**Product**
A 48 V, 1 kW brushless servo motor with a holding brake, an encoder and a 16:1 planetary gearbox, sold as one drive unit.

**Who needs it**
- Small builders of automated guided vehicles order from our catalogue, a few at a time. They want a wheel drive that bolts on without design work.
- They must be able to change the motor and leave the gearbox on the vehicle.
- Volume: 2,000 a year. Factory cost aim: €400.

**Performance at the output**
- 48 N m rated up to 187.5 rpm, 96 N m peak, 250 rpm top speed.
- Shaft load: 1,530 N radial at the middle of the key, and 630 N axial.
- Holds 60 N m with the power off.
- At least 100,000 counts a turn.
- 10,000 hours at half the rated torque.

**What it must fit**
- Vehicle: 60 mm square face, 50 h7 pilot 7 mm long, four 5.5 mm holes on a 70 mm circle. The shaft is 16 mm and ends 37 mm beyond the face, with a 5 x 5 x 25 key and an M5 centre thread.
- Between motor and gearbox: the common 80 mm servo face, with a 70 mm pilot 3 mm long, four M5 on a 90 mm circle, and a plain 14 mm shaft 30 mm long.
- Driver: 48 V at 26.4 A rated and 53 A peak; 24 V at no more than 0.6 A for the brake; 5 V differential A, B, Z, U, V, W.
- The cables leave toward the output, because the chassis closes off the rear.

**Limits**
- Behind the vehicle's face: 300 mm long, 90 mm wide and 110 mm high, without cable bends.
- Mass: 6 kg without cables.
- IP55, -25 to 50 °C.

**Design reasoning**

**What the wheel asks of the motor**

At 94% gear efficiency, 48 N m at the wheel is 48 / (16 x 0.94) = 3.2 N m at the motor, at 3,000 rpm. The peak is 6.4 N m and the top speed 4,000 rpm. The brake must hold 60 / 16 = 3.75 N m if it sits on the motor shaft. The worst case for the output shaft is 1,530 N at mid-key together with full torque.

**In line, because folding is too wide**

A motor folded back beside its gearbox would save length, but 80 + 60 = 140 mm is more than either the width or the height limit allows. In line, the motor takes 160 mm and the gearbox 110 mm. That is 270 mm of the 300 allowed, so brake and encoder can stand behind the rotor.

**Sixteen to one inside a 60 mm square**

The casing leaves room for a ring of 43.2 mm pitch diameter. One stage of 16:1 would need a sun of 43.2 / 15 = 2.9 mm, fewer than five teeth of module 0.6. Two stages of 4:1 need suns and planets of 24 teeth and a ring of 72. Unequal stages would need suns and planets of several tooth counts. Equal ones use one tooth form for all suns and planets, and a single ring, broached in one pass, serves both. The cost aim settles that.

Each second-stage pin carries 48 / (3 x 0.0144) = 1,111 N, about four times a first-stage pin. The second planets are therefore 16 mm wide against 8, and run on 15 loose needles each. The first planets run on bought needle cages. The flanks of the second stage see an estimated 1,250 MPa at 48 N m, so suns and planets are case-hardened 16MnCr5. The ring is induction-hardened 42CrMo4.

The cost aim also rules out flank grinding, so the teeth are polished after hardening. They need play: 0.04 mm a mesh absorbs 0.04 / (2 tan 20°) = 0.055 mm of centre error, and the tolerances add up to 0.051 mm. Of that, 0.015 mm is assumed for hardening distortion and must be measured.

Each sun's teeth run on along its shank as a spline, which is pressed into a broached seat. No key or second cutter is needed. The first carrier has no bearing. It floats on its planets between two hardened washers.

**A 1 kW motor in an 80 mm frame**

The stator is 75 mm outside, 45 mm inside and 50 mm long. Rated torque then asks for 3.2 / (2π x 0.02225² x 0.05) = 21 kPa of shear in the gap, which calls for sintered neodymium magnets. Ten magnets, each 3 mm thick, sit on a flat-sided core under a glass-fibre band, with 0.5 mm of running gap.

Each of the twelve teeth takes 14 turns of 1.32 mm wire. Twelve loose tooth segments would be easy to wind but hard to close round. I keep one ring whose yoke is cut behind eleven slots down to a thin hinge, and right through at the twelfth. The pack opens for winding, then closes and is welded at one seam.

The aluminium housing is shrunk on 0.08 to 0.20 mm tight. At 110 °C it has grown 11e-6 x 75 x 90 = 0.074 mm more than the steel, which leaves the loosest fit only 0.006 mm. Whether that, a retaining compound and a set screw hold 6.4 N m when hot is to be tested.

**Holding the vehicle from the fast end**

A brake of this size on the output would need 60 / (2 x 0.33 x 0.02075) = 4,400 N of springs. On the rotor it needs 274 N. Six springs of 60 N give 360 N on a disc with two lined faces, or 4.9 N m. The 50 ohm coil draws 0.48 A at 20 °C. So little current overcomes the springs only across a short air gap, so three shouldered spacers set it to 0.15 mm. The armature's thickness also counts, and still needs a tolerance.

The encoder sits behind the brake. With 2,500 lines, four counts a line and 16:1 it gives 160,000 counts per output turn. On the output it would need 25,000 lines for the target. A closed unit with its own bearings is bought.

**A joint that comes apart on the vehicle**

The motor shaft is plain, so the gearbox grips it with a slit hub and a clamp collar. One M5 screw is reached through a plugged hole in the adapter. The estimated grip is 9 N m against the 6.4 N m peak, still to be tested.

**Side load on a short shaft**

Two deep-groove bearings side by side would stand 14 mm apart, and the front one would carry 1,530 x 44.5 / 14 = 4.9 kN. Two 40° angular contact bearings back to back act 14 + 2 x 15.5 x tan 40° = 40 mm apart, which brings it down to 2.2 kN. They also take the axial load. A nut preloads them over a graded shim, and the output seal runs on the nut's sleeve.

The shaft has two weak sections. At the thread relief, 16.6 mm across, bending gives 1,530 x 22 / 449 = 75 MPa and rated torque 53 MPa, or 119 MPa combined. Where the keyway begins, bending gives 1,530 x 12.5 / 323 = 59 MPa and rated torque 66 MPa, or 129 MPa. At peak torque that rises to about 240 MPa, against a yield strength of 650 MPa for tempered 42CrMo4. Fatigue is still to be worked out, with the notches of relief, keyway and the sharp step from 18 to 16 mm. Shaft and second carrier are one piece, so no joint between them has to pass the 96 N m.

The ring passes its own reaction and the motor's into the output housing, together 96 N m at peak. A 4 mm dowel at R29 could carry all of it: 3.3 kN over 4 x 5 mm is 166 MPa in the aluminium, which yields at 240 MPa.

**Casings at 2,000 a year**

The front flange, rear shield, rear housing and both cable covers are A380 die castings, because screw notches, ribs and pockets then cost no milling. They need draft and even walls. On the flange, shield and housing, the seats, spigots, joint faces and most screw holes are then machined; the covers need no machining. The stator housing has one section over 93 mm, so it is a 6061 extrusion, bored in one chucking. The gearbox housings are turned from 6061 stock, since their bores centre the gears. The laminations, 100 of each kind per motor, come from progressive dies.

**Turning the cables toward the wheel**

Two covers on top turn the cables forward and add 20 mm of height. One holds the power cable, the other the encoder and brake cables. Each closes on a moulded gasket whose holes are a tenth smaller than the jackets. A crimped ferrule behind the gasket takes the pull. Inside, a heavy-copper board joins the coils, and the power lugs screw to three posts on it. A thermal switch is glued beside them, because the board is soldered to all 24 coil ends and so follows the winding's heat. Under the cover its leads are crimped to two 1.2 mm cores of the power cable. These lie in the valleys between the three thick cores, which have room for 1.5 mm, so the jacket grows no thicker.

**Order of assembly and service**

1. Shrink the wound stator into its housing, then insert the rotor with its front flange.
2. Screw down the power lugs from the open rear, then fit the shield.
3. Fit the brake, built and tested as one unit, then the encoder. Phase it before the rear housing closes.
4. Build the gearbox from the output end, and slide the motor in last.

To change a motor, first chock the vehicle, jack up the wheel and unplug the power cable: with the brake released or the motor off, nothing holds the wheel. Next, remove the adapter's plug, release the brake with a separate 24 V supply on its own plug, and turn the wheel until the clamp screw faces the hole. The driver can't release it, because the unplugged power cable also breaks the stop circuit. Then slacken the clamp and take out four M5 screws.

**Check against the brief**

- Torque, 48 and 96 N m: to be tested; it depends on the 94% efficiency. At peak the key sees 12,000 N / (2 x 20 mm) = 300 MPa, so peaks must be short; how many the key and the wheel's hub stand is to be worked out.
- Speed, 187.5 and 250 rpm: to be tested. At 4,000 rpm the back-EMF peaks near 41 V of the 48, so little torque is left there.
- Shaft load: the shaft's static strength is met, at 129 MPa with rated torque and about 240 MPa at peak, of 650; its fatigue strength isn't shown. Bearing life under the full side and axial loads is to be worked out and tested.
- Holding: met by calculation, 79 N m against 60. It does not hold the 96 N m peak, and the braked rotor has about 1° of play.
- Resolution: met, 160,000 counts against 100,000.
- Life: to be tested. One first-stage cage is estimated at 12,000 hours at full torque; six planets together last less, and the seals are unproven.
- Vehicle face and cable direction: met as drawn. Driver supplies: 5 V met, 48 V to be shown by the torque test. At -25 °C the brake's coil falls to 41.2 ohm and draws 24 / 41.2 = 0.58 A of the 0.6, so its resistance needs a close tolerance.
- Motor face: met. The motor's seal needs a track 19 mm across. Carried on past the pilot, it would take 4 mm of the plain 30 mm shaft, so it ends at the mounting face; the lip runs 2 mm behind it.
- Motor change with the gearbox in place: not shown. The brake needs a separate 24 V supply while the clamp screw is brought to the hole. The motor must draw back 30 mm to free its shaft, which is all the length left behind it. That leaves no clearance, so the buyer must be asked for more room.
- Size: met, 270 x 80 x 100 mm within 300 x 90 x 110.
- Mass: 5.3 kg as an estimate, to be weighed.
- IP55: to be tested.
- -25 to 50 °C: missed at full power. The case is estimated to run 60 to 75 K above the room, and the stator's grip is calculated only to 110 °C. Above about 35 °C the driver must reduce the load. The winding runs at 13.2 A / 1.37 mm² = 9.6 A/mm², too much to leave unwatched, so the thermal switch opens the driver's stop circuit at 130 °C, 50 K below the limit of the class H wire. It closes again as it cools, so the driver must wait for a reset. The stop circuit also cuts the brake's 24 V, so the brake then drops on a moving wheel. Whether the vehicle and its load stand that stop must be asked of the buyer; if not, the driver must delay the brake. That the housing is still below 110 °C when the switch opens is to be tested. So is whether the switch stays closed at the permitted loads: with the case at 110 °C, only 130 - 110 = 20 K are left for the hotter winding. At 50 °C the case may rise only 60 K, which at the upper estimate leaves about 48 x √(60 / 75) = 43 N m: is that enough for the buyer? Even in a 20 °C room the case can reach 95 °C and burn a hand, so its warning label must show the hot-surface sign, which isn't in the model yet. The cold end isn't shown: common FKM stiffens near -20 °C, so the motor and input seals need a grade for -25 °C and a cold test.
- Cost: not costed; the €400 must be checked before release. The shared ring, common tooth form, unground flanks and die castings serve it.

The brief sets no backlash. The teeth alone give about 12 arcmin at the output and needle play adds to it, which is coarse for fine positioning.

The release waits for the buyer's answers, on 43 N m and the rest, and for the changes, sums and tests named above.

design.py (build123d, millimetres) builds the pieces and their assembly, and ends with product, the parts list, where each made piece names the folder of its shop programs. Its other words: bodies: what moves as one, the first standing still; joins: how the copies of a body hold; joints: a tree, each at 0 in the pose drawn; stops: copies that meet at the end of a range; couples: gears, screws, belts and cables; springs: their two ends; cables: drawn only; order: each copy with the way it comes from, and how far; show: about six seconds of the product at work; stands: false if it is held, hung or bolted down; mounted: what a wall, door or bench holds; planet: wheels on a carrier; part_of: the larger machine; in_place: wound, tied or threaded where it sits; yearly: how many are made in a year; spec: the ratings, loads, sizes and flows of such a product; drives: what moves each axis; tools: tool points with their payload; tolerances: datums, sizes and fits that matter, by piece. Part 1 of 3:

FILE: design.py
"""48 V, 1 kW brushless servo motor with holding brake, encoder and 16:1 planetary gearbox.

Round pieces are built along z, which points to the output; their y is up. Turned sections are
lists of (diameter, z) or (diameter, z, chamfer), from the rear to the front.
"""
import math

from build123d import *


# ---------------------------------------------------------------- lengths and stations
FRAME = 80  # motor flange, square
FRAME_CIRCLE = 116  # clears its corners
REAR_L, SHIELD_T, HOUSING_L, FLANGE_T = 55, 4, 93, 8
ADAPTER_L, INPUT_L, RING_L, OUTPUT_L = 25, 23, 27, 35
AXIS_HEIGHT = FRAME / 2
X_HOUSING = -FLANGE_T - HOUSING_L  # stations count from the motor's mounting face
X_SHIELD = X_HOUSING - SHIELD_T
X_INPUT = ADAPTER_L
X_RING = X_INPUT + INPUT_L
X_OUTPUT = X_RING + RING_L
X_FACE = X_OUTPUT + OUTPUT_L  # the face that bolts to the vehicle

# ---------------------------------------------------------------- shop sizes
LEAD = 0.5  # lead-in chamfer
EDGE = 0.3  # broken edge
SLIP, SNUG = 0.03, 0.02  # come off a spigot and off a shaft that slides in
TIGHT, K6 = 0.03, 0.01  # go on a pressed shaft and on a bearing's journal
PIN_TIGHT = 0.03  # dowel pins sit in holes from undersize reamers
STOCK, CAST_R = 0.5, 0.8  # on machined faces and in the corners of die castings
CLEAR = {3: 3.4, 4: 4.5, 5: 5.5}  # clearance holes
PITCH = {3: 0.5, 4: 0.7, 5: 0.8, 10: 1.5}
HEAD = {3: (5.5, 2.5), 4: (7, 3), 5: (8.5, 4)}  # ISO 4762 head and key
CORD, O_DEPTH, O_WIDTH, O_LAND = 1.5, 1.15, 2, 1  # O-ring and its groove
BEARINGS = {"6204": (20, 47, 14), "6202": (15, 35, 11), "6805": (25, 37, 7), "7004 B": (20, 42, 12)}  # bore, outside, width
FRONT_JOURNAL, FRONT_RACE, FRONT_W = BEARINGS["6204"]
REAR_JOURNAL, REAR_RACE, REAR_W = BEARINGS["6202"]
INPUT_JOURNAL, INPUT_RACE, INPUT_W = BEARINGS["6805"]
OUTPUT_JOURNAL, OUTPUT_RACE, OUTPUT_W = BEARINGS["7004 B"]
SEAL_W = 7  # DIN 3760
MOTOR_TRACK, INPUT_TRACK, OUTPUT_TRACK = 19, 24, 25  # hardened and ground lands under the lip seals, which no bearing is pressed over
SPRING_PIN_D, SPRING_PIN_L, SPRING_PIN_PLAY = 2, 10, 0.4  # ISO 8752, and its play in the piece that it clocks
BORE_CLIPS = {47: (49.5, 1.75, 4.4, 6.4), 37: (39, 1.5, 3.6, 5.4)}  # DIN 472 groove, thickness, back, lug
SHAFT_CLIPS = {20: (19, 1.2, 2.6, 4), 12: (11.5, 1, 1.8, 3.3)}  # DIN 471
CLIP_PLAY = 0.1


def tap_drill(d):
    return round(d - PITCH[d], 2)


def polar(radius, angle):
    return radius * math.cos(math.radians(angle)), radius * math.sin(math.radians(angle))


def around(point, count=4):
    """A point and its copies, evenly spaced about the axis."""
    radius, angle = math.hypot(*point), math.degrees(math.atan2(point[1], point[0]))
    return [polar(radius, angle + k * 360 / count) for k in range(count)]


def slope(length, angle):
    return length * math.tan(math.radians(angle))


# ---------------------------------------------------------------- motor casing
RELIEF, RELIEF_R, CORNER_R = 25.5, 9, 1.2  # corner channels that let a key reach the flange screws
RIB_FIRST, RIB_PITCH, RIB_COUNT = 11.5, 2.8, 4
RIB_R, RIB_DEPTH = 1.5, 0.3
TOP_GROOVE = 3.5  # a single groove beside the middle of the top face
TIE = (-22, 34.5)  # screws of flange and shield, turned four times about the axis
REAR_TIE = (21, 34.2)  # screws of the rear housing, in the other four lobes
TIES, REAR_TIES = around(TIE), around(REAR_TIE)
TIE_THREAD, TIE_DRILL = 10, 13
NOTCH_R, NOTCH_DEPTH, FLANGE_NOTCH_DEPTH = 3.9, 5.5, 4.4
REAR_NOTCH_R, REAR_NOTCH_DEPTH = 3.8, 7
STATOR_D, STATOR_BORE, STACK_L = 75, 45, 50
SHEET, SHRINK_FIT = 0.5, 0.1  # the housing goes on at 180 C, over retaining compound, and is still tight at 110 C
SHEETS = round(STACK_L / SHEET)
X_STACK = -81  # rear face of both stacks
STACK_SEAT = X_STACK - X_HOUSING
SPIGOT_L, SHOULDER_D, EXTRUDED_BORE = 4.5, 74, 73
HOUSING_BORE = [(SHOULDER_D, 0, LEAD), (SHOULDER_D, STACK_SEAT), (STATOR_D, STACK_SEAT), (STATOR_D, HOUSING_L, LEAD)]
X_LOCK, LOCK_L = -44, 3  # set screw that keys the stator
SHIELD_PIN, SHIELD_PIN_DEPTH = (15, -37), 7  # lets the rear shield on one way only

MOTOR_PILOT, MOTOR_PILOT_L, MOTOR_PCD, FLANGE_CORNER_R = 70, 3, 90, 6  # the 70-90-M5 face of 80 mm servo motors
MOTOR_BOLTS = around(polar(MOTOR_PCD / 2, 45))
FRONT_SEAT, FRONT_BOSS_D, FRONT_BOSS_END, MOTOR_SEAL_D = -6, 55, -25, 35
FRONT_BACK = FRONT_SEAT - FRONT_W
FLANGE_RIM_BORE, FLANGE_WEB, KIDNEY_R = 68, -5, 26
KIDNEY_W, KIDNEY_ARC, KIDNEY_FLOOR = 10, 52, -1.5
FRONT_ABUTMENT, MOTOR_SEAL_STOP = 41, 31
MOTOR_SEAL_SEAT = MOTOR_PILOT_L - SEAL_W
FLANGE_BORE = [(FRONT_RACE, FRONT_BOSS_END, LEAD), (FRONT_RACE, FRONT_SEAT), (FRONT_ABUTMENT, FRONT_SEAT), (FRONT_ABUTMENT, FRONT_SEAT + 1),
               (MOTOR_SEAL_STOP, FRONT_SEAT + 1), (MOTOR_SEAL_STOP, MOTOR_SEAL_SEAT), (MOTOR_SEAL_D, MOTOR_SEAL_SEAT), (MOTOR_SEAL_D, MOTOR_PILOT_L, LEAD)]
FLANGE_OUTSIDE = [(FRONT_BOSS_D + 5, FRONT_BOSS_END), (FRONT_BOSS_D + 5, -FLANGE_T - SPIGOT_L), (STATOR_D - SLIP, -FLANGE_T - SPIGOT_L, LEAD), (STATOR_D - SLIP, -FLANGE_T),
                  (FRAME_CIRCLE, -FLANGE_T), (FRAME_CIRCLE, 0), (MOTOR_PILOT - SLIP, 0), (MOTOR_PILOT - SLIP, MOTOR_PILOT_L, LEAD)]
FLANGE_O_GROOVE = (STATOR_D - 2 * O_DEPTH, -FLANGE_T - O_LAND - O_WIDTH, -FLANGE_T - O_LAND)  # floor, from, to
FLANGE_CLIP_GROOVE = (BORE_CLIPS[47][0], FRONT_BACK - BORE_CLIPS[47][1] - CLIP_PLAY, FRONT_BACK)

REGISTER_D, REAR_WALL, REAR_DRAFT, REAR_CORE_DRAFT = 72, 3, 0.7, 1
LOBE_TAIL, LOBE_CORE_W = (20.2, 34.9), 5.3
REAR_BORE = [(REGISTER_D - 2, -SPIGOT_L - 0.5), (REGISTER_D, -SPIGOT_L - 0.5), (REGISTER_D, 0, LEAD)]
SHIELD_HOLE, REAR_SEAT, REAR_BOSS_D = 24, -2, 42
REAR_BOSS_END, SHIELD_WEB = 11, -1
SHIELD_RIM_BORE, SHIELD_RIB, SHIELD_BOSS_D = 67, 2.5, 6.6
BRAKE_PILOT, BRAKE_PILOT_L = 28, 1.5
WAVE_D, WAVE_BORE, WAVE_T, WAVE_H = 34.6, 29, 0.4, 1.7  # 60 N preload
X_REAR_BEARING = X_SHIELD + REAR_SEAT + WAVE_H
SHIELD_BORE = [(SHIELD_HOLE, -SPIGOT_L - BRAKE_PILOT_L, EDGE), (SHIELD_HOLE, REAR_SEAT), (REAR_RACE, REAR_SEAT), (REAR_RACE, REAR_BOSS_END, LEAD)]
SHIELD_OUTSIDE = [(BRAKE_PILOT, -SPIGOT_L - BRAKE_PILOT_L, EDGE), (BRAKE_PILOT, -SPIGOT_L), (REGISTER_D - SLIP, -SPIGOT_L, LEAD), (REGISTER_D - SLIP, 0), (FRAME_CIRCLE, 0),
                  (FRAME_CIRCLE, SHIELD_T), (SHOULDER_D - SLIP, SHIELD_T), (SHOULDER_D - SLIP, SHIELD_T + SPIGOT_L, LEAD), (REAR_BOSS_D - 1, SHIELD_T + SPIGOT_L), (REAR_BOSS_D - 1, REAR_BOSS_END, EDGE)]
SHIELD_GROOVES = [(REGISTER_D - 2 * O_DEPTH, -O_LAND - O_WIDTH, -O_LAND), (SHOULDER_D - 2 * O_DEPTH, SHIELD_T + O_LAND, SHIELD_T + O_LAND + O_WIDTH)]

# ---------------------------------------------------------------- cable covers (z up, x along the motor)
COVER_H, COVER_SHOULDER, COVER_WALL = 20, 15, 2
COVER_R, COVER_DRAFT = 1.5, 1.5
COVER_ROOM, COVER_CEILING, COVER_LINTEL, MOUTH_DRAFT = 20.4, 17.3, 16.3, 3.2
COVER_SEAT, COVER_POCKET_R, COVER_SCREW_L = 10.5, 3.3, 16
GASKET_T, GASKET_SQUEEZE, GRIP_L, GRIP_SQUEEZE = 1, 0.2, 5, 0.45
GRIP_HOLE = 0.9  # the holes are moulded at this share of their jackets
FERRULE_L, FERRULE_WALL, FERRULE_GAP = 2.5, 0.8, 4.7  # crimped on each jacket, it bears on the back of the gasket
LINER_T, LINER_L = 0.9, 3.5  # the gasket lines the window in the housing
RAIL_H, RAIL_GAP = GASKET_T - GASKET_SQUEEZE, 0.2  # the cover stands on two rails beside its gasket
SEAT_LEVEL = FRAME / 2 - RAIL_H  # milled flat under each cover
SEAT_R = 2
POWER_D, ENCODER_D, BRAKE_D = 10.5, 9, 5.5  # cable jackets
ENCODER_COVER = dict(x=-136.5, length=22, width=37, crown=16, tail=COVER_H, screws=(12.4, 30), lip=(1, 19), window=(-8.4, 5, 20),
                     cables=[(ENCODER_D, -4.3, 10.5), (BRAKE_D, 5.6, 10.5)])
POWER_COVER = dict(x=-88.5, length=23, width=35, crown=20, tail=14, screws=(11.6, 29), lip=(2, 23), window=(-7, 2, 20),
                   cables=[(POWER_D, 0, 10)])
LABEL_T, LABEL_R = 0.15, 1.5
WARNING_SIZE, X_WARNING = (20, 41), -19
NAMEPLATE_SIZE, X_NAMEPLATE, NAMEPLATE_DROP = (70, 34), -54, 6

# ---------------------------------------------------------------- stator and rotor
SLOTS, POLES = 12, 10
TOOTH_W, SHOE_BACK, SLOT_FLOOR = 5.6, 23.5, 33
SLOT_MOUTH, SLOT_R = 2.5, 0.4
# The yoke is cut through behind each slot but for a thin hinge at the rim, and right through at one seam: the pack is opened out flat for winding, then closed and welded in the seam's groove.
HINGE_T, HINGE_HOLE, YOKE_CUT = 0.5, 1, 0.02
HINGE_R, SEAM_SLOT = (STATOR_D - HINGE_HOLE) / 2 - HINGE_T, 8
LOCK_NOTCH_W, LOCK_NOTCH_DEPTH = 3.2, 0.8
SKIRT_T, SKIRT_L, SADDLE_T = 0.8, 3, 1.5  # tooth insulator
SADDLE_R, CHEEK_T = 1.3, 1.15
INNER_CHEEK, OUTER_CHEEK = (9.2, 5), (15, 7)  # width and height
COIL_IN, COIL_OUT, COIL_GAP = 24, 32.5, 0.3  # room for 14 turns a tooth in layers of 6, 5 and 3
WIRE_D, TAIL = 1.32, (30.5, 4.5)
BOARD_T, PHASE_BOARD_D, PHASE_BOARD_BORE, TAIL_HOLE = 1.6, 72, 39, 1.6
X_PHASE_BOARD = X_STACK - OUTER_CHEEK[1] - BOARD_T
TAILS = [p for side in (-1, 1) for p in around((TAIL[0], side * TAIL[1]), SLOTS)]
TERMINALS, TERMINAL_PIN, TERMINAL_HOLE = [(-8, 24.2), (0, 25.5), (8, 24.2)], 4.1, 4.2  # threaded posts, each on a land of its own phase
TERMINAL_D, TERMINAL_H, TERMINAL_LAND = 5.5, 5, 6
LUG_D, LUG_T, LUG_L, LUG_LEANS = 6.4, 0.8, 12, (-6, 0, 6)  # ring lugs, leaning toward the window
BARREL_D, BARREL_L, BARREL_AT, LUG_SLEEVE_T = 4.2, 5.5, 1.6, 0.35
X_LUG = X_PHASE_BOARD - TERMINAL_H
SWITCH_D, SWITCH_H, SWITCH_AT = 9, 4.5, polar(25.5, 45)  # thermal switch on the board's back, inside the coils' tails
CORE_D = 3.2  # 4 mm2 phase core
ROTOR_D, BAND_T, MAGNET_T = 44, 0.25, 3  # 0.5 running gap
MAGNET_W, ROTOR_RIB_D = 11, 40.6
MAGNET_SEAT = ROTOR_D / 2 - BAND_T - MAGNET_T
ROTOR_BORE, ROTOR_HOLE, ROTOR_HOLE_R, ROTOR_HOLES = 22, 3.5, 14.8, 5
TONGUE_W, TONGUE_H, TONGUE_PLAY = 3.95, 1.2, 0.05  # keys each rotor lamination to the shaft
BALANCE_D, BALANCE_T, BALANCE_BORE = 42, 3, ROTOR_BORE - TIGHT  # shrunk on, and still tight at 150 C
MOTOR_SHAFT_D = 14
MOTOR_SHAFT_L = 30
COLLAR_SEAT = X_STACK + STACK_L + BALANCE_T
TONGUE_WAY = (TONGUE_W + TONGUE_PLAY, STACK_L + 3 * BALANCE_T, TONGUE_H + 2 * TONGUE_PLAY)  # open at the rear
X_TONGUE_WAY = COLLAR_SEAT - 0.5 - TONGUE_WAY[1] / 2

# ---------------------------------------------------------------- brake: 24 V, 11.5 W; 360 N on two faces at R21 hold 5 N m at a friction of 0.33
BRAKE_OD, PLATE_T, DISC_T = 66, 2.8, 2
LINING_T, ARMATURE_T, AIR_GAP = 1, 3.8, 0.15
YOKE_L = 17
DISC_D, LINING_BORE, ARMATURE_BORE = 48, 35, 23
X_PLATE = X_SHIELD - SPIGOT_L - PLATE_T
X_DISC = X_PLATE - LINING_T - DISC_T
X_ARMATURE = X_DISC - LINING_T - ARMATURE_T
X_YOKE = X_ARMATURE - AIR_GAP - YOKE_L
BRAKE_R, BRAKE_ANGLES, SPRING_ANGLE = 28.5, (30, 150, 274), 15  # one screw is out of step, so that the brake fits with its leads up only
BRAKE_SCREWS, BRAKE_SPRINGS = [polar(BRAKE_R, a) for a in BRAKE_ANGLES], around(polar(BRAKE_R, SPRING_ANGLE), 6)
BRAKE_SCREW_L, BRAKE_THREAD, BRAKE_DRILL = 35, 8.5, 10.5
YOKE_BORE, COIL_BORE, COIL_D = 16, 32, 49  # pulls 480 N across the gap when hot and 10% under its voltage
COIL_DEPTH, LEAD_HOLE, LEAD_AT = 13, 3.5, polar(22.3, 50)  # the leads leave the back of the coil and go first through the floor of its groove
LEAD_SLEEVE_L = YOKE_L - COIL_DEPTH
SPRING_D, SPRING_WIRE, SPRING_COILS = 5.6, 1, 7  # 60 N each
SPRING_FITTED, SPRING_FREE, SPRING_HOLE = 12, 16, 6
SPACER_D, SPACER_BORE, SPACER_PLAY = 8, 4.3, 0.2
SPACER_SEAT, SPACER_IN_YOKE, SPACER_IN_PLATE = 6, 5, 2.6  # pressed into both, the spacers make the brake one unit
SPACER_L = X_PLATE - X_YOKE - YOKE_L
SPACER_OUTSIDE = [(SPACER_SEAT + TIGHT, -SPACER_IN_YOKE, EDGE), (SPACER_SEAT + TIGHT, 0), (SPACER_D, 0), (SPACER_D, SPACER_L),
                  (SPACER_SEAT + TIGHT, SPACER_L), (SPACER_SEAT + TIGHT, SPACER_L + SPACER_IN_PLATE, EDGE)]
HUB_BORE, HUB_FLATS, HUB_CORNERS = 12, 18, 22
HUB_L, HUB_PLAY = 10, 0.08
HUB_KEY = (4, 8, 2.5)  # DIN 6885 A width, length, depth
X_HUB = X_DISC - LINING_T
HUB_KEYWAY = HUB_BORE / 2 + 1.8  # DIN 6885

# ---------------------------------------------------------------- encoder: a closed unit on its own bearings, which rides on the shaft
ENCODER_OD, ENCODER_L, ENCODER_BODY_L = 38, 18, 13.8  # lengths count from the brake's back
ENCODER_BOSS_D, ENCODER_BOSS_AT = 22, 1
STUB_D, HOLLOW_D, ENCODER_HUB_D, ENCODER_HUB_L = 8, 12, 14, 4
HUB_SCREW_L, HUB_SCREW_ANGLES = 3, (90, 180)
X_STUB = X_YOKE - ENCODER_L
X_HUB_SCREWS = X_STUB + ENCODER_HUB_L / 2
LEAF_T, LEAF_H, LEAF_W, LEAF_RING_D = 0.3, 4, 13, 30  # its spring plate takes up runout and the shaft's growth
LEAF_LEG, LEAF_REACH, LEAF_SWING = 23.5, 32, 6  # the slots trim the commutation by 30 electrical degrees each way
LEAF_SCREWS, LEAF_THREAD, LEAF_DRILL = around((BRAKE_R, 0), 2), 7, 9
SOCKET, SOCKET_MOUTH, SOCKET_AT, SOCKET_PINS = (22, 7, 4.3), 21, 7.5, 15
SOCKET_PITCH, PLUG, PLUG_DEPTH, PLUG_KEY = 1.25, (19.6, 5.7, 2.8), 3.2, 6

REAR_SHOULDER_D, ROTOR_COLLAR_D = 19.5, 25
X_REAR_SHOULDER, X_MOTOR_TRACK = X_REAR_BEARING + REAR_W, FRONT_SEAT + 2.8
ROTOR_SHAFT = [(STUB_D - SNUG, X_STUB, LEAD), (STUB_D - SNUG, X_YOKE + 2), (HUB_BORE - SNUG, X_YOKE + 2, LEAD), (HUB_BORE - SNUG, X_HUB + HUB_L),
               (REAR_JOURNAL + K6, X_HUB + HUB_L, EDGE), (REAR_JOURNAL + K6, X_REAR_SHOULDER), (REAR_SHOULDER_D, X_REAR_SHOULDER, EDGE), (REAR_SHOULDER_D, X_STACK - BALANCE_T - 1),
               (ROTOR_BORE + TIGHT, X_STACK - BALANCE_T - 1, LEAD), (ROTOR_BORE + TIGHT, COLLAR_SEAT), (ROTOR_COLLAR_D, COLLAR_SEAT, EDGE), (ROTOR_COLLAR_D, FRONT_BACK, EDGE),
               (FRONT_JOURNAL + K6, FRONT_BACK), (FRONT_JOURNAL + K6, X_MOTOR_TRACK, EDGE), (MOTOR_TRACK, X_MOTOR_TRACK), (MOTOR_TRACK, 0, 1),
               (MOTOR_SHAFT_D - 0.01, 0), (MOTOR_SHAFT_D - 0.01, MOTOR_SHAFT_L, LEAD)]
ROTOR_GROOVES = [(SHAFT_CLIPS[12][0], X_HUB - SHAFT_CLIPS[12][1] - CLIP_PLAY, X_HUB), (SHAFT_CLIPS[20][0], FRONT_SEAT, FRONT_SEAT + SHAFT_CLIPS[20][1] + CLIP_PLAY)]

# ---------------------------------------------------------------- gears: two stages of 1 + 72 / 24 = 4
MODULE, PRESSURE_ANGLE = 0.6, 20
SUN_TEETH, PLANET_TEETH, PLANETS = 24, 24, 3
RING_TEETH = SUN_TEETH + 2 * PLANET_TEETH
STAGE = 1 + RING_TEETH / SUN_TEETH
BACKLASH = 0.02
PLANET_TURN = 180 / PLANET_TEETH  # the suns stand half a tooth on
ORBIT = MODULE * (SUN_TEETH + PLANET_TEETH) / 2
PINS = around((0, ORBIT), PLANETS)
GEAR_D, RING_TIP_D = MODULE * (SUN_TEETH + 2), MODULE * (RING_TEETH - 2) + 0.1
FIRST_W, SECOND_W = 8, 16  # the second stage's flanks bear 1250 MPa at 48 N m, with a load factor of 1.8
PIN_D, FIRST_PIN_L, SECOND_PIN_L, PIN_SUNK = 6, 14, 24, 0.2
NEEDLE_D, NEEDLE_CAGE_W, NEEDLE_PLAY = 1.5, 8, 0.01  # K6x9x8 on an h5 pin in a G6 bore: 0.005 to 0.025 of play
NEEDLES, NEEDLE_L = 15, 15.8  # a full complement, with no cage, in each second planet
PLANET_BORE = PIN_D + 2 * NEEDLE_D + NEEDLE_PLAY
WASHER_D, WASHER_T, PLANET_PLAY = 12, 0.5, 0.1
INPUT_SUN_W, SUN_W, SUN_SHANK_L = 10.5, 17, 6
SUN_SHANK_D, SPLINE_BORE = 13.9, 13.3  # a sun's teeth run on along its shank, as a spline that is pressed in on its tips
CAGE_D, CAGE_BORE, CAGE_PLATE = 40, 18.5, 2.6
WINDOW_W, WINDOW_R, WINDOW_FLOOR = 20, 3, 4
FIRST_WINDOW, SECOND_WINDOW = (w + 2 * (WASHER_T + PLANET_PLAY) for w in (FIRST_W, SECOND_W))
NOSE_D, THRUST_BORE, THRUST_D = 17.9, 18, 25  # the first carrier floats between two hardened washers, each on a nose
X_HUB_FACE, HUB_NOSE_L = 40.7, 1.5
CARRIER_L, CARRIER_PLAY = 15.1, 0.2  # the washers are picked from graded ones to leave this play on each side
X_FIRST_SUN, X_CARRIER = X_HUB_FACE + HUB_NOSE_L, X_HUB_FACE + WASHER_T + CARRIER_PLAY
CARRIER_NOSE = CAGE_PLATE + FIRST_WINDOW + SUN_SHANK_L + 0.3
X_SECOND_SUN = X_CARRIER + CARRIER_NOSE
CARRIER_OUTSIDE = [(CAGE_D, 0, LEAD), (CAGE_D, CARRIER_L, LEAD), (NOSE_D, CARRIER_L), (NOSE_D, CARRIER_NOSE, EDGE)]
CARRIER_BORE = [(CAGE_BORE, 0, LEAD), (CAGE_BORE, CAGE_PLATE + FIRST_WINDOW), (SPLINE_BORE, CAGE_PLATE + FIRST_WINDOW), (SPLINE_BORE, CARRIER_NOSE, LEAD)]
X_CAGE = X_CARRIER + CARRIER_L + WASHER_T + CARRIER_PLAY  # rear face of the output carrier

# ---------------------------------------------------------------- gearbox casing
BOX, BOX_CUT, CHANNEL_R = 60, 11.5, 5.5
BOX_CIRCLE = 72  # clears the cut corners
RING_EDGE, EAR_SINK = 0.4, 6.5  # broken edges of the ring gear and of the holes in the ears
ADAPTER_CORNERS = 106
OUTPUT_PILOT, OUTPUT_PILOT_L, OUTPUT_PCD = 50, 7, 70
EAR_T, EAR_CORNERS = 5, 80
OUTPUT_BOLTS = around(polar(OUTPUT_PCD / 2, 45))
CASING_R, CASING_ANGLE = 29, 30
CASING_SCREWS, ADAPTER_SCREWS = around(polar(CASING_R, CASING_ANGLE)), around(polar(CASING_R, -CASING_ANGLE))
CASING_SCREW_L, CASING_SUNK, COUNTERBORE = 50, 8, 7.5
DOWEL, DOWEL_D, DOWEL_L, DOWEL_DEPTH = ADAPTER_SCREWS[0], 4, 10, 5
RING_SPIGOT, RING_SPIGOT_L, INPUT_PILOT = 48, 5, 46
RING_FIT = RING_SPIGOT - 0.01  # ground, for a register of H6
GLAND_D = RING_SPIGOT + 2 * O_DEPTH  # takes the O-ring on each spigot, inside the screws
INPUT_PILOT_L, GEAR_ROOM = 3, 44
ADAPTER_ROOM, ADAPTER_FLOOR, MOTOR_THREAD = 66, 4.5, 12
MOTOR_DRILL, MOTOR_SCREW_L = 15, 20
ADAPTER_BORE = [(MOTOR_PILOT, 0, LEAD), (MOTOR_PILOT, MOTOR_PILOT_L + 1), (ADAPTER_ROOM, MOTOR_PILOT_L + 1), (ADAPTER_ROOM, ADAPTER_L - ADAPTER_FLOOR),
                (INPUT_PILOT, ADAPTER_L - ADAPTER_FLOOR), (INPUT_PILOT, ADAPTER_L, LEAD)]
X_CLAMP, CLAMP_OFFSET, PLUG_D, PLUG_L = 15, 13.5, 10, 8  # the clamp screw and the plug before it
INPUT_SEAL_D, INPUT_WEB_BORE, INPUT_SEAT, INPUT_RECESS = 40, 33, 5.5, 15.6
INPUT_FRONT = INPUT_SEAT + INPUT_W
INPUT_BORE = [(INPUT_SEAL_D, -INPUT_PILOT_L, LEAD), (INPUT_SEAL_D, SEAL_W - INPUT_PILOT_L), (INPUT_WEB_BORE, SEAL_W - INPUT_PILOT_L), (INPUT_WEB_BORE, INPUT_SEAT),
              (INPUT_RACE, INPUT_SEAT), (INPUT_RACE, INPUT_RECESS, EDGE), (GEAR_ROOM, INPUT_RECESS), (GEAR_ROOM, INPUT_L - RING_SPIGOT_L - 0.5),
              (RING_SPIGOT, INPUT_L - RING_SPIGOT_L - 0.5), (RING_SPIGOT, INPUT_L - O_WIDTH, EDGE), (GLAND_D, INPUT_L - O_WIDTH), (GLAND_D, INPUT_L, LEAD)]
INPUT_OUTSIDE = [(INPUT_PILOT - SLIP, -INPUT_PILOT_L, LEAD), (INPUT_PILOT - SLIP, 0), (BOX_CIRCLE, 0), (BOX_CIRCLE, INPUT_L)]
INPUT_GROOVE = (BORE_CLIPS[37][0], INPUT_FRONT, INPUT_FRONT + BORE_CLIPS[37][1] + CLIP_PLAY)
RING_OUTSIDE = [(RING_FIT, -RING_SPIGOT_L, LEAD), (RING_FIT, 0), (BOX_CIRCLE, 0), (BOX_CIRCLE, RING_L),
                (RING_FIT, RING_L), (RING_FIT, RING_L + RING_SPIGOT_L, LEAD)]
OUTPUT_SEAT, OUTPUT_WEB, OUTPUT_WEB_BORE = 7, 2, 36
OUTPUT_WEB_AT = OUTPUT_SEAT + OUTPUT_W
OUTPUT_BORE = [(GLAND_D, 0, LEAD), (GLAND_D, O_WIDTH), (RING_SPIGOT, O_WIDTH, EDGE), (RING_SPIGOT, RING_SPIGOT_L + 0.5),
               (OUTPUT_RACE, RING_SPIGOT_L + 0.5, LEAD), (OUTPUT_RACE, OUTPUT_WEB_AT),
               (OUTPUT_WEB_BORE, OUTPUT_WEB_AT), (OUTPUT_WEB_BORE, OUTPUT_WEB_AT + OUTPUT_WEB), (OUTPUT_RACE, OUTPUT_WEB_AT + OUTPUT_WEB),
               (OUTPUT_RACE, OUTPUT_L + OUTPUT_PILOT_L, LEAD)]
OUTPUT_OUTSIDE = [(EAR_CORNERS, 0), (EAR_CORNERS, OUTPUT_L, EDGE), (OUTPUT_PILOT - SNUG, OUTPUT_L), (OUTPUT_PILOT - SNUG, OUTPUT_L + OUTPUT_PILOT_L, LEAD)]
X_OUTER_BEARING = X_OUTPUT + OUTPUT_WEB_AT + OUTPUT_WEB
SHIM_D = 28  # the shim between the inner rings is picked 0.02 thinner than the web, which preloads the pair as the nut closes on it
X_NUT, NUT_L = X_OUTER_BEARING + OUTPUT_W, 9.5
NUT_FLATS, NUT_CORNERS, NUT_HEX_L = 27, 30, 1.6
NUT_THREAD, NUT_PITCH, NUT_PILOT, NUT_PILOT_L, RELIEF_D, RELIEF_L = 18, 1, 19, 3, 16.6, 1.5
NUT_OUTSIDE = [(NUT_CORNERS, 0), (NUT_CORNERS, NUT_HEX_L), (OUTPUT_TRACK, NUT_HEX_L), (OUTPUT_TRACK, NUT_L, 0.8)]
NUT_BORE = [(NUT_PILOT, 0, EDGE), (NUT_PILOT, NUT_PILOT_L), (NUT_THREAD, NUT_PILOT_L), (NUT_THREAD, NUT_L)]

# ---------------------------------------------------------------- input hub and output shaft
COLLAR_D, COLLAR_L, SLEEVE_D = 38, 12, 18
SLIT_W, CLAMP_SEAT, CLAMP_POCKET = 1.5, 5, 9
CLAMP_SCREW_L = 16
COLLAR_PIN_TIP = MOTOR_SHAFT_D / 2 + 0.4  # a pin in the collar stands in a hole on the hub's slit, and keeps the slack collar in place
FLAT_DEPTH, FLAT_ANGLE = 2.7, 68  # a flat on the collar balances its slit and pocket
INPUT_SHOULDER_D, OUTPUT_SHOULDER_D = 27.5, 25
X_COLLAR = X_CLAMP - COLLAR_L / 2
INPUT_HUB_L, INPUT_SHOULDER, INPUT_TRACK_END = X_FIRST_SUN - X_COLLAR, X_INPUT + INPUT_FRONT - X_COLLAR, X_INPUT + INPUT_SEAT - 0.5 - X_COLLAR
INPUT_HUB_OUTSIDE = [(SLEEVE_D - SNUG, 0, EDGE), (SLEEVE_D - SNUG, COLLAR_L), (INPUT_TRACK, COLLAR_L, 0.8), (INPUT_TRACK, INPUT_TRACK_END),
                     (INPUT_JOURNAL + K6, INPUT_TRACK_END, EDGE), (INPUT_JOURNAL + K6, INPUT_SHOULDER), (INPUT_SHOULDER_D, INPUT_SHOULDER),
                     (INPUT_SHOULDER_D, INPUT_HUB_L - HUB_NOSE_L, EDGE), (NOSE_D, INPUT_HUB_L - HUB_NOSE_L), (NOSE_D, INPUT_HUB_L, EDGE)]
X_HUB_STEP = X_FIRST_SUN - SUN_SHANK_L - 0.2  # a plug on this step keeps grease from passing the spline
CORE_PLUG_D, CORE_PLUG_T = MOTOR_SHAFT_D + 0.08, 1.6  # dished as sold, it spreads as it is set flat
INPUT_HUB_BORE = [(MOTOR_SHAFT_D, 0, LEAD), (MOTOR_SHAFT_D, X_HUB_STEP - X_COLLAR), (SPLINE_BORE, X_HUB_STEP - X_COLLAR), (SPLINE_BORE, INPUT_HUB_L, LEAD)]
SHAFT_D, SHAFT_REACH, OUTPUT_KEY = 16, 37, (5, 25, 3)  # DIN 6885 A width, length, depth
OUTPUT_KEYWAY = (OUTPUT_KEY[0] - SNUG, *OUTPUT_KEY[1:])  # P9
KEY_INSET, KEY_ANGLE = 2, 75
END_THREAD, END_DRILL = 12.5, 15.5  # DIN 332 centre thread M5
SHAFT_L = X_FACE + SHAFT_REACH - X_CAGE
SHAFT_SHOULDER, JOURNAL_END, THREAD_END = X_OUTPUT + OUTPUT_SEAT - X_CAGE, X_NUT - 0.5 - X_CAGE, X_FACE + OUTPUT_PILOT_L + 1 - X_CAGE
PILOT_END = JOURNAL_END + NUT_PILOT_L
SHAFT_OUTSIDE = [(CAGE_D, 0, LEAD), (CAGE_D, SHAFT_SHOULDER - 0.5, LEAD), (OUTPUT_SHOULDER_D, SHAFT_SHOULDER - 0.5), (OUTPUT_SHOULDER_D, SHAFT_SHOULDER),
                 (OUTPUT_JOURNAL + K6, SHAFT_SHOULDER), (OUTPUT_JOURNAL + K6, JOURNAL_END, EDGE), (NUT_PILOT - SNUG, JOURNAL_END), (NUT_PILOT - SNUG, PILOT_END, EDGE),
                 (NUT_THREAD, PILOT_END), (NUT_THREAD, THREAD_END, 0.6), (SHAFT_D, THREAD_END), (SHAFT_D, SHAFT_L, LEAD)]
SHAFT_GROOVE = (RELIEF_D, PILOT_END, PILOT_END + RELIEF_L)  # the thread's relief
THREAD_RELIEF_R = 0.6  # its corners have the radius of DIN 76
KEY_AT = SHAFT_L - KEY_INSET - OUTPUT_KEY[1] / 2
CAP_L, CAP_WALL, CAP_R = 31, 1.2, 3
CAP_DRAFT, X_CAP = 0.5, 119
CAP_MOUTH, CAP_KEY_W, CAP_KEY_H = 16.2, 5.5, 10.5


# ================================================================ sketches that several pieces share
def chamfered(points):
    """A turned section with its chamfers drawn in."""
    out = []
    for k, (d, z, *edge) in enumerate(points):
        if not edge:
            out.append((d, z))
            continue
        for other in (points[k - 1], points[(k + 1) % len(points)]):
            far = math.hypot((other[0] - d) / 2, other[1] - z)
            out.append((d + (other[0] - d) * edge[0] / far, z + (other[1] - z) * edge[0] / far))
    return out


def turned(outside, bore=None):
    """Half section between an outside and a bore, to revolve about z."""
    bore = bore or [(0, outside[0][1]), (0, outside[-1][1])]
    with BuildSketch(Plane.XZ) as section:
        with BuildLine():
            Polyline(*[(d / 2, z) for d, z in chamfered([*outside, *reversed(bore)])], close=True)
        make_face()
    return section.sketch


def band(inner, outer, start, end):
    """Half section of a groove or plain ring."""
    return turned([(outer, start), (outer, end)], [(inner, start), (inner, end)])


def blind_hole(d, depth, drilled):
    """A tapped hole that goes down from z = 0, with the drill's point below it."""
    core = tap_drill(d)
    with BuildPart() as hole:
        revolve(turned([(0.01, -drilled), (core, -drilled + slope(core / 2, 20)), (core, -depth), (d, -depth), (d, 0)]), Axis.Z)
    return hole.part


def dowel_hole(d, depth):
    """A reamed hole that goes down from z = 0; the drill runs 1 further."""
    drill = round(d) - 0.2
    with BuildPart() as hole:
        revolve(turned([(0.01, -depth - 1 - slope(drill / 2, 20)), (drill, -depth - 1), (drill, -depth), (d, -depth), (d, 0)]), Axis.Z)
    return hole.part


def cast_pocket(sketch, top, floor, draft):
    """A cored pocket with draft and a rounded floor."""
    with BuildPart() as pocket:
        with BuildSketch(Plane.XY.offset(top)):
            add(sketch)
        extrude(amount=floor - top, taper=draft)
        fillet(pocket.edges().filter_by_position(Axis.Z, floor - 0.01, floor + 0.01), CAST_R)
    return pocket.part


def mouths(points, z, facing):
    """Places on an end face, looking to the front (1) or the rear (-1)."""
    return [Location((x, y, z), (0 if facing > 0 else 180, 0, 0)) for x, y in points]


def motor_outline():
    with BuildSketch() as outline:
        Rectangle(FRAME, FRAME)
        with GridLocations(2 * RELIEF + FRAME / 2, 2 * RELIEF + FRAME / 2, 2, 2):
            RectangleRounded(FRAME / 2, FRAME / 2, RELIEF_R, mode=Mode.SUBTRACT)
        fillet([v for v in outline.vertices() if max(abs(v.X), abs(v.Y)) > FRAME / 2 - 0.1], CORNER_R)
    return outline.sketch


def housing_outline():
    with BuildSketch() as outline:
        add(motor_outline())
        with Locations(*[p for k in range(RIB_COUNT) for side in (-1, 1) for p in around((side * (RIB_FIRST + k * RIB_PITCH), FRAME / 2 + RIB_R - RIB_DEPTH))]):
            Circle(RIB_R, mode=Mode.SUBTRACT)
        with Locations((TOP_GROOVE, FRAME / 2 + 2 * RIB_R - RIB_DEPTH)):
            Circle(2 * RIB_R, mode=Mode.SUBTRACT)
    return outline.sketch


def tie_notches(radius):
    """Room for the tie screws' heads, open to the flat and to the corner channel."""
    with BuildSketch() as notches:
        with PolarLocations(0, 4):
            with Locations((TIE[0] - 3, TIE[1] + 3)):
                RectangleRounded(2 * radius + 6, 2 * radius + 6, radius)
    return notches.sketch


def gearbox_outline(channels):
    with BuildSketch() as outline:
        Rectangle(BOX, BOX)
        chamfer(outline.vertices(), BOX_CUT)
        if channels:
            with PolarLocations(OUTPUT_PCD / 2 + CHANNEL_R, 4, 45):
                SlotCenterToCenter(2 * CHANNEL_R, 2 * CHANNEL_R, mode=Mode.SUBTRACT)
    return outline.sketch


def flanks(teeth, radii, thicker):
    """Involute points of each tooth, as (rising flank, falling flank); the first tooth lies on +x."""
    pitch, pressure = MODULE * teeth / 2, math.radians(PRESSURE_ANGLE)
    half = []
    for r in radii:
        roll = math.acos(min(pitch * math.cos(pressure) / r, 1))
        half.append(math.degrees((math.pi * MODULE / 2 + thicker) / (2 * pitch) + math.tan(pressure) - pressure - math.tan(roll) + roll))
    return [([polar(r, k * 360 / teeth - a) for r, a in zip(radii, half)], [polar(r, k * 360 / teeth + a) for r, a in zip(radii, half)][::-1]) for k in range(teeth)]


def gear_outline(teeth):
    pitch = MODULE * teeth / 2
    points = flanks(teeth, [pitch - 1.25 * MODULE, pitch - 0.6 * MODULE, pitch + 0.1 * MODULE, pitch + MODULE], -BACKLASH)
    with BuildSketch() as outline:
        with BuildLine():
            for (up, down), (after, _) in zip(points, points[1:] + points[:1]):
                Line(up[0], up[1])
                ThreePointArc(up[1:])
                Line(up[-1], down[0])
                ThreePointArc(down[:-1])
                Polyline(down[-2], down[-1], after[0])
        make_face()
    return outline.sketch


def ring_flanks(count):
    """So many points on each involute flank of the ring's gaps, from tip to root."""
    tip, root = RING_TIP_D / 2, MODULE * (RING_TEETH / 2 + 1.25)
    return flanks(RING_TEETH, [tip + (root - tip) * k / (count - 1) for k in range(count)], BACKLASH)


def ring_outline():
    gaps = ring_flanks(3)
    with BuildSketch() as outline:
        with BuildLine():
            for (up, down), (after, _) in zip(gaps, gaps[1:] + gaps[:1]):
                ThreePointArc(up)
                Line(up[-1], down[0])
                ThreePointArc(down)
                Line(down[-1], after[0])
        make_face()
    return outline.sketch


def sun_section(width):
    return [(SUN_SHANK_D + TIGHT, -SUN_SHANK_L, EDGE), (SUN_SHANK_D + TIGHT, 0), (GEAR_D, 0), (GEAR_D, width, EDGE)]


def spline_corners():
    """Corners of the broach that cuts a sun's seat."""
    teeth = flanks(SUN_TEETH, [SPLINE_BORE / 2 - 0.1, SUN_SHANK_D / 2 - 0.1, SUN_SHANK_D / 2], -BACKLASH)
    corners = [p for k, (up, down) in enumerate(teeth) for p in [*up, polar(SUN_SHANK_D / 2, k * 360 / SUN_TEETH), *down]]
    return [polar(math.hypot(x, y), math.degrees(math.atan2(y, x)) + PLANET_TURN) for x, y in corners]


def cover_screws(cover):
    return [(i * cover["screws"][0] / 2, j * cover["screws"][1] / 2) for i in (-1, 1) for j in (-1, 1)]


def cover_seat(cover):
    """Middle, length and width of the flat that is milled under a cover."""
    return cover["lip"][0] / 2 - 1, cover["length"] + cover["lip"][0] + 4, cover["width"] + 2


def top_plane(cover, origin, level):
    """The top of a housing whose origin is at that station, under the middle of a cover."""
    return Plane((0, level, cover["x"] - origin), x_dir=(0, 0, 1), z_dir=(0, 1, 0))


def cable_way(cover, origin):
    """What is milled out of a housing under a cover: seat, window and four tapped holes."""
    middle, length, width = cover_seat(cover)
    start, end, across = cover["window"]
    top = top_plane(cover, origin, SEAT_LEVEL)
    with BuildPart() as way:
        with BuildSketch(top):
            with Locations((middle, 0)):
                RectangleRounded(length, width, SEAT_R)
        extrude(amount=2)
        with BuildSketch(top):
            with Locations(((start + end) / 2, 0)):
                RectangleRounded(end - start + 2 * LINER_T, across + 2 * LINER_T, SEAT_R + LINER_T)
            with Locations(*cover_screws(cover)):
                Circle(3 / 2)
        extrude(amount=-9)
    return way.part


# ================================================================ motor casing
def make_stator_housing():
    with BuildPart() as housing:
        extrude(housing_outline(), amount=HOUSING_L)
        revolve(turned([(FRAME_CIRCLE, 0), (FRAME_CIRCLE, HOUSING_L)], HOUSING_BORE), Axis.Z, mode=Mode.INTERSECT)
        with Locations(*mouths(TIES + REAR_TIES, 0, -1), *mouths(TIES, HOUSING_L, 1)):
            add(blind_hole(4, TIE_THREAD, TIE_DRILL), mode=Mode.SUBTRACT)
        add(cable_way(POWER_COVER, X_HOUSING), mode=Mode.SUBTRACT)
        with Locations(Plane((0, FRAME / 2, X_LOCK - X_HOUSING), z_dir=(0, 1, 0))):
            Hole(3 / 2, 5)
        with Locations(*mouths([SHIELD_PIN], 0, -1)):
            Hole(SPRING_PIN_D / 2, SHIELD_PIN_DEPTH)
    return housing.part


def front_flange_casting():
    parting, top, rim = -FLANGE_T - STOCK, MOTOR_PILOT_L + STOCK, -FLANGE_T - SPIGOT_L - STOCK
    boss, seat = FRONT_BOSS_END - STOCK, FRONT_RACE - 2 * STOCK
    with BuildPart() as casting:
        with BuildSketch(Plane.XY.offset(parting)):
            RectangleRounded(FRAME, FRAME, FLANGE_CORNER_R)
        extrude(amount=FLANGE_T + 2 * STOCK, taper=1.6)
        revolve(turned([(STATOR_D + 0.8, rim), (STATOR_D + 1.2, parting), (MOTOR_PILOT + 1.2, STOCK), (MOTOR_PILOT + 0.8, top)]), Axis.Z)
        revolve(turned([(FLANGE_RIM_BORE + 0.5, rim), (FLANGE_RIM_BORE - 0.4, FLANGE_WEB, 1)], [(0, rim), (0, FLANGE_WEB)]), Axis.Z, mode=Mode.SUBTRACT)
        revolve(turned([(FRONT_BOSS_D, boss), (FRONT_BOSS_D + 1.5, FLANGE_WEB - 1), (FRONT_BOSS_D + 3.5, FLANGE_WEB)]), Axis.Z)
        revolve(turned([(seat + 0.5, boss), (seat - 0.8, FRONT_SEAT - STOCK, 0.8), (30, FRONT_SEAT - STOCK), (29.6, MOTOR_SEAL_SEAT + STOCK),
                        (MOTOR_SEAL_D - 1.4, MOTOR_SEAL_SEAT + STOCK), (MOTOR_SEAL_D - 0.6, top)]), Axis.Z, mode=Mode.SUBTRACT)
        with BuildSketch(mode=Mode.PRIVATE) as kidneys:
            with PolarLocations(0, 4):
                SlotArc(Edge.make_circle(KIDNEY_R, start_angle=-KIDNEY_ARC / 2, end_angle=KIDNEY_ARC / 2), KIDNEY_W)
        add(cast_pocket(kidneys.sketch, top, KIDNEY_FLOOR, 5), mode=Mode.SUBTRACT)
        with BuildSketch(Plane.XY.offset(STOCK)):
            add(tie_notches(NOTCH_R + 0.3))
        extrude(amount=-FLANGE_NOTCH_DEPTH - STOCK, taper=3, mode=Mode.SUBTRACT)
    return casting.part


def make_front_flange():
    with BuildPart() as flange:
        add(front_flange_casting())
        revolve(turned(FLANGE_OUTSIDE, FLANGE_BORE), Axis.Z, mode=Mode.INTERSECT)
        revolve(band(FLANGE_O_GROOVE[0], STATOR_D + 1, *FLANGE_O_GROOVE[1:]), Axis.Z, mode=Mode.SUBTRACT)
        revolve(band(40, *FLANGE_CLIP_GROOVE), Axis.Z, mode=Mode.SUBTRACT)
        with Locations(*MOTOR_BOLTS):
            Hole(CLEAR[5] / 2)
        with Locations(*TIES):
            Hole(CLEAR[4] / 2)
    return flange.part


def rear_shield_casting():
    back, rim, seat = -SPIGOT_L - STOCK, SHIELD_T + SPIGOT_L + STOCK, REAR_RACE - 2 * STOCK
    pilot, boss = back - BRAKE_PILOT_L, REAR_BOSS_END + STOCK
    with BuildPart() as casting:
        with BuildSketch(Plane.XY.offset(SHIELD_T + STOCK)):
            add(motor_outline())
        extrude(amount=-SHIELD_T - 2 * STOCK, taper=2)
        revolve(turned([(BRAKE_PILOT + 0.8, pilot), (BRAKE_PILOT + 1.2, back), (REGISTER_D + 0.8, back), (REGISTER_D + 1.2, -STOCK), (SHOULDER_D + 1.2, SHIELD_T + STOCK),
                        (SHOULDER_D + 0.8, rim), (REAR_BOSS_D, rim), (REAR_BOSS_D - 0.3, boss)]), Axis.Z)
        revolve(turned([(SHIELD_HOLE - 0.6, pilot), (SHIELD_HOLE - 1.2, REAR_SEAT + STOCK), (seat - 0.6, REAR_SEAT + STOCK, 0.8), (seat + 0.5, boss)]), Axis.Z, mode=Mode.SUBTRACT)
        with BuildSketch(mode=Mode.PRIVATE) as pockets:  # three ribs with bosses take the brake's screws
            Circle(SHIELD_RIM_BORE / 2)
            Circle(REAR_BOSS_D / 2 + 0.5, mode=Mode.SUBTRACT)
            with Locations(*[Location(p, a) for p, a in zip(BRAKE_SCREWS, BRAKE_ANGLES)]):
                Rectangle(SHIELD_RIM_BORE - REAR_BOSS_D, SHIELD_RIB, mode=Mode.SUBTRACT)
                with Locations((SHIELD_BOSS_D / 2, 0)):
                    SlotCenterToCenter(SHIELD_BOSS_D, SHIELD_BOSS_D, mode=Mode.SUBTRACT)
            fillet([v for v in pockets.vertices() if not REAR_BOSS_D / 2 + 1 < math.hypot(v.X, v.Y) < SHIELD_RIM_BORE / 2 - 1], 1.3)
        add(cast_pocket(pockets.sketch, rim, SHIELD_WEB, 2), mode=Mode.SUBTRACT)
        with Locations(*[(*p, back) for p in BRAKE_SCREWS]):
            Cone(1.55, 1.25, BRAKE_THREAD, align=(Align.CENTER, Align.CENTER, Align.MIN), mode=Mode.SUBTRACT)
    return casting.part

def make_rear_shield():
    with BuildPart() as shield:
        add(rear_shield_casting())
        revolve(turned(SHIELD_OUTSIDE, SHIELD_BORE), Axis.Z, mode=Mode.INTERSECT)
        for floor, start, end in SHIELD_GROOVES:
            revolve(band(floor, STATOR_D + 1, start, end), Axis.Z, mode=Mode.SUBTRACT)
        with Locations(*TIES, *REAR_TIES):
            Hole(CLEAR[4] / 2)
        with Locations(SHIELD_PIN):
            Hole((SPRING_PIN_D + SPRING_PIN_PLAY) / 2)
        with Locations(*mouths(BRAKE_SCREWS, -SPIGOT_L, -1)):
            add(blind_hole(4, BRAKE_THREAD, BRAKE_DRILL), mode=Mode.SUBTRACT)
    return shield.part


def rear_housing_room():
    floor, mouth = REAR_WALL - REAR_L, REGISTER_D - 0.6
    with BuildPart() as room:
        revolve(turned([(mouth - 2 * slope(STOCK - floor, REAR_CORE_DRAFT), floor), (mouth, STOCK)]), Axis.Z)
        fillet(room.edges().sort_by(Axis.Z)[0], 2)
    return room.part


def lobe_cores(start):
    """An oval core in each of the eight corner lobes keeps their walls even; they come from both ends and meet half way."""
    with BuildPart() as cores:
        with BuildSketch(Plane.XY.offset(start)):
            for side in (-1, 1):
                (x, y), (u, v) = (side * REAR_TIE[0], REAR_TIE[1]), (side * LOBE_TAIL[0], LOBE_TAIL[1])
                with PolarLocations(0, 4):
                    with Locations(((x + u) / 2, (y + v) / 2)):
                        SlotCenterToCenter(math.dist((x, y), (u, v)), LOBE_CORE_W, rotation=math.degrees(math.atan2(v - y, u - x)))
        extrude(amount=(STOCK - REAR_L) / 2 - start, taper=1)
    return cores.part


def rear_housing_casting():
    with BuildPart() as casting:
        with BuildSketch(Plane.XY.offset(STOCK)):
            add(motor_outline())
        extrude(amount=-REAR_L - STOCK, taper=REAR_DRAFT)
        add(rear_housing_room(), mode=Mode.SUBTRACT)
        with BuildSketch(Plane.XY.offset(STOCK)):
            add(tie_notches(NOTCH_R + 0.1))
        extrude(amount=-NOTCH_DEPTH - STOCK, taper=3, mode=Mode.SUBTRACT)
        add(lobe_cores(STOCK), mode=Mode.SUBTRACT)
        add(lobe_cores(-REAR_L), mode=Mode.SUBTRACT)
        with BuildSketch(Plane.XY.offset(-REAR_L)):
            with PolarLocations(0, 4):
                with Locations((REAR_TIE[0] + REAR_NOTCH_R, REAR_TIE[1])):
                    SlotCenterToCenter(2 * REAR_NOTCH_R, 2 * REAR_NOTCH_R)
        extrude(amount=REAR_NOTCH_DEPTH, taper=1.5, mode=Mode.SUBTRACT)
    return casting.part


def make_rear_housing():
    with BuildPart() as housing:
        add(rear_housing_casting())
        with Locations((0, 0, STOCK)):
            Cylinder(FRAME, 2 * STOCK, mode=Mode.SUBTRACT)
        revolve(turned([*REAR_BORE[1:], (REGISTER_D + 4, 0), (REGISTER_D + 4, STOCK)]), Axis.Z, mode=Mode.SUBTRACT)
        add(cable_way(ENCODER_COVER, X_SHIELD), mode=Mode.SUBTRACT)
    return housing.part


def cover_room(cover):
    """The inside of a cable cover and its mouth toward the output."""
    length, drop = cover["length"], COVER_H - cover["tail"]
    with BuildPart() as room:
        with BuildSketch():
            RectangleRounded(length - 2 * COVER_WALL, COVER_ROOM, 1)
        extrude(amount=COVER_CEILING, taper=COVER_DRAFT)
        if drop:
            with BuildSketch(Plane.XZ):
                Polygon((0.6, COVER_CEILING), (-length / 2, COVER_CEILING), (-length / 2, COVER_CEILING - drop), align=None)
            extrude(amount=COVER_ROOM, both=True, mode=Mode.SUBTRACT)
        fillet([e for e in room.edges() if e.bounding_box().min.Z > COVER_H / 2], 0.5)
        with BuildSketch():
            with Locations((length / 2, 0)):
                Rectangle(4 * COVER_WALL, COVER_ROOM)
        extrude(amount=COVER_LINTEL, taper=MOUTH_DRAFT)
    return room.part


def cable_cover(cover):
    length, width, crown = cover["length"], cover["width"], cover["crown"]
    with BuildPart() as part:
        with BuildSketch():
            RectangleRounded(length, width, COVER_R)
        extrude(amount=COVER_H, taper=COVER_DRAFT)
        with BuildSketch(Plane.YZ):
            Polygon((-width / 2, 0), (width / 2, 0), (width / 2, COVER_SHOULDER), (crown / 2, COVER_H), (-crown / 2, COVER_H), (-width / 2, COVER_SHOULDER), align=None)
        extrude(amount=length, both=True, mode=Mode.INTERSECT)
        if cover["tail"] < COVER_H:
            with BuildSketch(Plane.XZ):
                Polygon((0, COVER_H), (-length / 2, COVER_H), (-length / 2, cover["tail"]), align=None)
            extrude(amount=width, both=True, mode=Mode.SUBTRACT)
        with BuildSketch():  # rails: the screws clamp metal on metal
            RectangleRounded(length, width, COVER_R)
            Rectangle(length, cover["screws"][1], mode=Mode.SUBTRACT)
        extrude(amount=-RAIL_H, taper=2 * COVER_DRAFT)
        add(cover_room(cover), mode=Mode.SUBTRACT)
        with BuildSketch(Plane.XY.offset(COVER_H)):
            with Locations(*[(x, y + math.copysign(COVER_POCKET_R, y)) for x, y in cover_screws(cover)]):
                SlotCenterToCenter(2 * COVER_POCKET_R, 2 * COVER_POCKET_R, rotation=90)
        extrude(amount=COVER_SEAT - COVER_H, taper=COVER_DRAFT, mode=Mode.SUBTRACT)
        with Locations(*[(*p, -RAIL_H) for p in cover_screws(cover)]):
            Cone(CLEAR[3] / 2 + slope(COVER_SEAT + RAIL_H, COVER_DRAFT), CLEAR[3] / 2, COVER_SEAT + RAIL_H, align=(Align.CENTER, Align.CENTER, Align.MIN), mode=Mode.SUBTRACT)
    return part.part


def make_encoder_cover():
    return cable_cover(ENCODER_COVER)


def make_power_cover():
    return cable_cover(POWER_COVER)


def cable_gasket(cover):
    """A flat frame under the cover, with a block that fills the mouth and grips the cables."""
    length, (lip, lip_width), (start, end, across) = cover["length"], cover["lip"], cover["window"]
    front, rise = length / 2, RAIL_H
    with BuildPart() as gasket:
        with BuildSketch():
            RectangleRounded(length, cover["screws"][1] - 2 * RAIL_GAP, COVER_R)
            with Locations(((start + end) / 2, 0)):
                RectangleRounded(end - start, across, SEAT_R, mode=Mode.SUBTRACT)
            with Locations(*cover_screws(cover)):
                Circle(CLEAR[3] / 2, mode=Mode.SUBTRACT)
        extrude(amount=GASKET_T)
        with BuildSketch():
            with Locations(((start + end) / 2, 0)):
                RectangleRounded(end - start + 2 * LINER_T, across + 2 * LINER_T, SEAT_R + LINER_T)
                RectangleRounded(end - start, across, SEAT_R, mode=Mode.SUBTRACT)
        extrude(amount=-LINER_L)
        with BuildSketch():
            with Locations((front - GRIP_L / 2 + 0.5, 0)):
                Rectangle(GRIP_L + 1, COVER_ROOM + 2 * GRIP_SQUEEZE)
        extrude(amount=rise + COVER_LINTEL + GRIP_SQUEEZE, taper=MOUTH_DRAFT)
        with BuildSketch(Plane.XY.offset(rise + COVER_LINTEL)):  # a bead behind the cover's lintel takes the cables' pull
            with Locations((front - COVER_WALL - 1.25, 0)):
                Rectangle(1.5, COVER_ROOM - 3)
        extrude(amount=COVER_CEILING - COVER_LINTEL, taper=COVER_DRAFT)
        with BuildSketch():
            with Locations((front + lip / 2, 0)):
                Rectangle(lip, lip_width)
        extrude(amount=rise + COVER_LINTEL)
        with BuildSketch(Plane.YZ):
            for d, y, z in cover["cables"]:
                with Locations((y, z + rise)):
                    Circle(GRIP_HOLE * d / 2)
        extrude(amount=length, mode=Mode.SUBTRACT)
    return gasket.part


def make_encoder_gasket():
    return cable_gasket(ENCODER_COVER)


def make_power_gasket():
    return cable_gasket(POWER_COVER)


def label(size):
    with BuildPart() as film:
        with BuildSketch():
            RectangleRounded(*size, LABEL_R)
        extrude(amount=LABEL_T)
    return film.part


def make_warning_label():
    return label(WARNING_SIZE)


def make_nameplate():
    return label(NAMEPLATE_SIZE)


# ================================================================ stator and rotor
def slot_corners(reach):
    """One slot about +x, as (x, y, corner radius); its mouth runs in to that radius."""
    half = 180 / SLOTS
    turn = lambda x, y: polar(math.hypot(x, y), math.degrees(math.atan2(y, x)) - half)
    tip = slope(SHOE_BACK, half) - SLOT_MOUTH / 2 / math.cos(math.radians(half))
    side = [(reach, -SLOT_MOUTH / 2, 0), (*turn(SHOE_BACK, tip), 0), (*turn(SHOE_BACK, TOOTH_W / 2), SLOT_R), (*turn(SLOT_FLOOR, TOOTH_W / 2), SLOT_R)]
    return [*side, (SLOT_FLOOR / math.cos(math.radians(half)), 0, 0), *[(x, -y, r) for x, y, r in reversed(side)]]


def stator_outline():
    with BuildSketch() as outline:
        Circle((STATOR_D + SHRINK_FIT) / 2)
        with Locations((0, STATOR_D / 2)):
            Rectangle(LOCK_NOTCH_W, 2 * LOCK_NOTCH_DEPTH, mode=Mode.SUBTRACT)
    return outline.sketch
